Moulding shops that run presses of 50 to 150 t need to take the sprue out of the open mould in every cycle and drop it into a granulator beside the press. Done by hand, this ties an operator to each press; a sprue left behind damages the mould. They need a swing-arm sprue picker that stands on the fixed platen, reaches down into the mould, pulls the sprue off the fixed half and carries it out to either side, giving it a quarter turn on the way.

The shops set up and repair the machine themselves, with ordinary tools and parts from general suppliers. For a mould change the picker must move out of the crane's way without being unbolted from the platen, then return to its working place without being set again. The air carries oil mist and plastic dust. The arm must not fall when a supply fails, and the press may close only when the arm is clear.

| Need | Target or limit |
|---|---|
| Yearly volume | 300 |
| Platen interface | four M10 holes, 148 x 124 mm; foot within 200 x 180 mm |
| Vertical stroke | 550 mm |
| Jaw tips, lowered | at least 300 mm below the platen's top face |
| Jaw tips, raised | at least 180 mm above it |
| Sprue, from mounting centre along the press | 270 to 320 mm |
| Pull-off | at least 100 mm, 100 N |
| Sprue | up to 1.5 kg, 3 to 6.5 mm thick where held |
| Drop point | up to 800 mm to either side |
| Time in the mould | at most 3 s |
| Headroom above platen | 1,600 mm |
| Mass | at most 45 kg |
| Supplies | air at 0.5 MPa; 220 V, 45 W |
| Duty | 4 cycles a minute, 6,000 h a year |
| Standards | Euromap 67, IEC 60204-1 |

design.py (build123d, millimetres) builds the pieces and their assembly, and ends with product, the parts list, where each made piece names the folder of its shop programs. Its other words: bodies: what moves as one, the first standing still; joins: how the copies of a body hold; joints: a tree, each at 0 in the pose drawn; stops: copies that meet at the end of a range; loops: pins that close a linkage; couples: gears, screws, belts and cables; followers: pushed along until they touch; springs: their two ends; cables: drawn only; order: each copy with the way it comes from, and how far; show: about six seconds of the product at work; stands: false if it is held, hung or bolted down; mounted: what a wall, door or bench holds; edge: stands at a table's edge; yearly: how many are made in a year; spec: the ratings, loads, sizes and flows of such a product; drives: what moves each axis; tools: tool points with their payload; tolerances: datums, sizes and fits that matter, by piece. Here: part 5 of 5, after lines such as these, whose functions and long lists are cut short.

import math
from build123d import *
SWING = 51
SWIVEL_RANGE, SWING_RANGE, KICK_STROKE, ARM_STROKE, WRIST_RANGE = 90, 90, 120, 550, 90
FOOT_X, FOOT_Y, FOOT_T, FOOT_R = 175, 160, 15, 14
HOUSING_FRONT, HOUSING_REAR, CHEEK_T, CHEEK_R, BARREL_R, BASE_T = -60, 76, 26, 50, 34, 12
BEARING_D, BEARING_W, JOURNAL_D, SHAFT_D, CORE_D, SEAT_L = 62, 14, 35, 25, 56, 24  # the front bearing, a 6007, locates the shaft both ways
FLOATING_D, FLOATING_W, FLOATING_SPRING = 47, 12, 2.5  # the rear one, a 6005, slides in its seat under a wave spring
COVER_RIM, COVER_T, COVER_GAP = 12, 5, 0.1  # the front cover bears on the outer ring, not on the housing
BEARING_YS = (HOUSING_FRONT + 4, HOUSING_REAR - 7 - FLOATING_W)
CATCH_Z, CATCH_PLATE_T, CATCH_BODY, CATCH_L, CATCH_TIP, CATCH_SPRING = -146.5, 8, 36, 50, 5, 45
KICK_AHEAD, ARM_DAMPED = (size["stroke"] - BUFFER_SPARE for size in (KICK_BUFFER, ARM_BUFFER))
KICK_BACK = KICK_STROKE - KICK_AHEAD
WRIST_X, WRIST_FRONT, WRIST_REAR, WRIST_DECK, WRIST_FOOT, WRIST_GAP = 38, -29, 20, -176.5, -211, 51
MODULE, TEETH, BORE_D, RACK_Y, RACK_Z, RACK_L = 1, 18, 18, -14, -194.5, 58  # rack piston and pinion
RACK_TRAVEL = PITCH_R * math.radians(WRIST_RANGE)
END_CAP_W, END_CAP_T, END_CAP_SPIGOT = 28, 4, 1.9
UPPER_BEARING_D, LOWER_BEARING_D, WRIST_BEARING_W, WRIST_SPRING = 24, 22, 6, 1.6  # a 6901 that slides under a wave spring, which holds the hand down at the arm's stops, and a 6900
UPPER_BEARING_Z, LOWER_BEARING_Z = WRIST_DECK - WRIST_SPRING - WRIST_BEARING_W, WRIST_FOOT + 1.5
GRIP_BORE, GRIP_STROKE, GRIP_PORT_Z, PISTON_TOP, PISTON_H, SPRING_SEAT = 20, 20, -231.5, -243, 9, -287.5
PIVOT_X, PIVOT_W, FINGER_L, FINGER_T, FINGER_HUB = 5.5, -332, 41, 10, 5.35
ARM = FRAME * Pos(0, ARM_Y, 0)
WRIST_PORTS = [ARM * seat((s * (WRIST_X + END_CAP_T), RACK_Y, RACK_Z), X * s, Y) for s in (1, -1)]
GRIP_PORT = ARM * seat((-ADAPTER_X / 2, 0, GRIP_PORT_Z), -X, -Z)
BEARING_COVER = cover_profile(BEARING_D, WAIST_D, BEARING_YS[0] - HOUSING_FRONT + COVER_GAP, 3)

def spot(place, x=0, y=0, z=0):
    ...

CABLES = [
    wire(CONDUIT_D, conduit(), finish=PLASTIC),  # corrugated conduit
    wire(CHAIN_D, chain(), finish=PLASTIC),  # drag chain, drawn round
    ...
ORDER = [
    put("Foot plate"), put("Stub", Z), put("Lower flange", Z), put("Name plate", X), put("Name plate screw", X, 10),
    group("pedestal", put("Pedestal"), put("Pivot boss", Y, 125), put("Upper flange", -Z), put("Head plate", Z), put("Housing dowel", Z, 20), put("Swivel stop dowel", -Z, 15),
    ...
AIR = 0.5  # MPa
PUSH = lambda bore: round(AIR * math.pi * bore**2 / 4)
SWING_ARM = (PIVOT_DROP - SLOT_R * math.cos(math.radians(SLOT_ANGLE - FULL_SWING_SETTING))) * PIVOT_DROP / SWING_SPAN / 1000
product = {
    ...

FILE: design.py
    # Rated is the weaker stroke of each cylinder at 0.5 MPa, less springs and seals on wrist and gripper; the catch's is its spring.
    # The swing's is at 90 degrees, where the load is highest; with that setting it is 19 N m when swung in, where nothing weighs on it
    "drives": [
        {"joint": "swing", "by": ["Swing cylinder-1", "Swing cylinder rod-1"], "rated": round((PUSH(40) - PUSH(16)) * SWING_ARM), "peak": round(PUSH(40) * SWING_ARM), "speed": 110},
        {"joint": "kick", "by": ["Kick cylinder-1", "Kick cylinder rod-1"], "rated": PUSH(20) - PUSH(8), "peak": PUSH(20), "speed": 400},
        {"joint": "arm", "by": ["Main cylinder-1", "Main cylinder rod-1"], "rated": PUSH(25) - PUSH(10), "peak": PUSH(25), "speed": 1000},
        {"joint": "catch", "by": ["Catch cylinder-1", "Catch pin-1"], "rated": CATCH_SPRING, "peak": PUSH(20) - PUSH(10) - CATCH_SPRING, "speed": 100},
        {"joint": "wrist rack", "by": ["Wrist housing-1", "Rack piston-1"], "rated": 110, "peak": 119, "speed": 47},
        {"joint": "grip", "by": ["Gripper body-1", "Gripper piston-1"], "rated": 116, "peak": 129, "speed": 110}],
    "tools": [{"on": "Finger-1", "at": spot(ARM, 0, 0, PIVOT_W - 32), "payload_kg": 1.5}],  # 2 kg with the 0.5 kg gripper
    "cables": CABLES,
    "order": ORDER,
    "show": [{"move": {"swing": -SWING, "swing setting": 0, "wrist rack": round(RACK_TRAVEL, 2) - 0.01}, "seconds": 0.8}, {"move": {"arm": ARM_STROKE}, "seconds": 0.8}, {"move": {"kick": KICK_BACK}, "seconds": 0.4},
             {"move": {"grip": GRIP_STROKE - 3}, "seconds": 0.3}, {"move": {"kick": -KICK_AHEAD}, "seconds": 0.4}, {"move": {"arm": 0}, "seconds": 0.8},
             {"move": {"swing": 0, "swing setting": 0, "wrist rack": 0}, "seconds": 0.8}, {"move": {"arm": 450}, "seconds": 0.7}, {"move": {"grip": 0}, "seconds": 0.3}, {"move": {"arm": 0}, "seconds": 0.7}],
    "stands": False, "mounted": ["Foot plate-1"], "edge": [0, -1, FOOT_Y / 2],
    "spec": {"grams": 36000, "volts": 220, "watts": 45,
             "flows": [{"of": "air", "bar": 10 * AIR, "in": spot(WRIST_PORTS[1], z=-4), "out": spot(ARM, END_CAP_SPIGOT + 3 - WRIST_X, RACK_Y + 5, RACK_Z), "bore": 2},
                       {"of": "air", "bar": 10 * AIR, "in": spot(GRIP_PORT, z=-5), "out": spot(ARM, 7, 0, PISTON_TOP), "open": {"grip": GRIP_STROKE / 2}, "bore": 2}]},
    "tolerances": {
        "together": [["Upper flange", "Lower flange"]],
        "Swing housing": {"general": "ISO 2768-mK", "datums": [[0, HOUSING_FRONT, -40], [0, BEARING_YS[0] + BEARING_W / 2, BEARING_D / 2]],
                          "features": [{"at": [0, BEARING_YS[0] + BEARING_W / 2, BEARING_D / 2], "size": [-0.03, 0], "ra": 1.6},  # M7
                                       {"at": [0, BEARING_YS[1] + FLOATING_W / 2, FLOATING_D / 2], "size": "H7", "ra": 1.6},
                                       {"at": [0, BEARING_YS[0] + BEARING_W, BEARING_D / 2 - 1], "place": 0.05}, {"at": [0, HOUSING_REAR, 36], "place": 0.2}]},
        "Bearing cover": {"general": "ISO 2768-mK", "datums": [[BEARING_D / 2 + COVER_RIM - 2, 0, 0]], "features": [{"at": [BEARING_D / 2 - 2, 0, BEARING_COVER[0][1]], "place": 0.05}]},
        "Swing shaft": {"general": "ISO 2768-mK", "features": [{"at": [JOURNAL_D / 2, 0, BEARING_YS[0] + BEARING_W / 2], "size": [0, 0.018], "ra": 0.8}]},  # a light interference, as k6
        "Wrist housing": {"general": "ISO 2768-mK", "datums": [[22, 0, WRIST_DECK]],
                          "features": [{"at": [0, UPPER_BEARING_D / 2, UPPER_BEARING_Z + 2], "size": "H7", "ra": 1.6}, {"at": [0, LOWER_BEARING_D / 2, LOWER_BEARING_Z + 2], "size": [-0.021, 0], "ra": 1.6},  # M7
                                       {"at": [0, LOWER_BEARING_D / 2 - 1, LOWER_BEARING_Z], "place": 0.1}]}}}
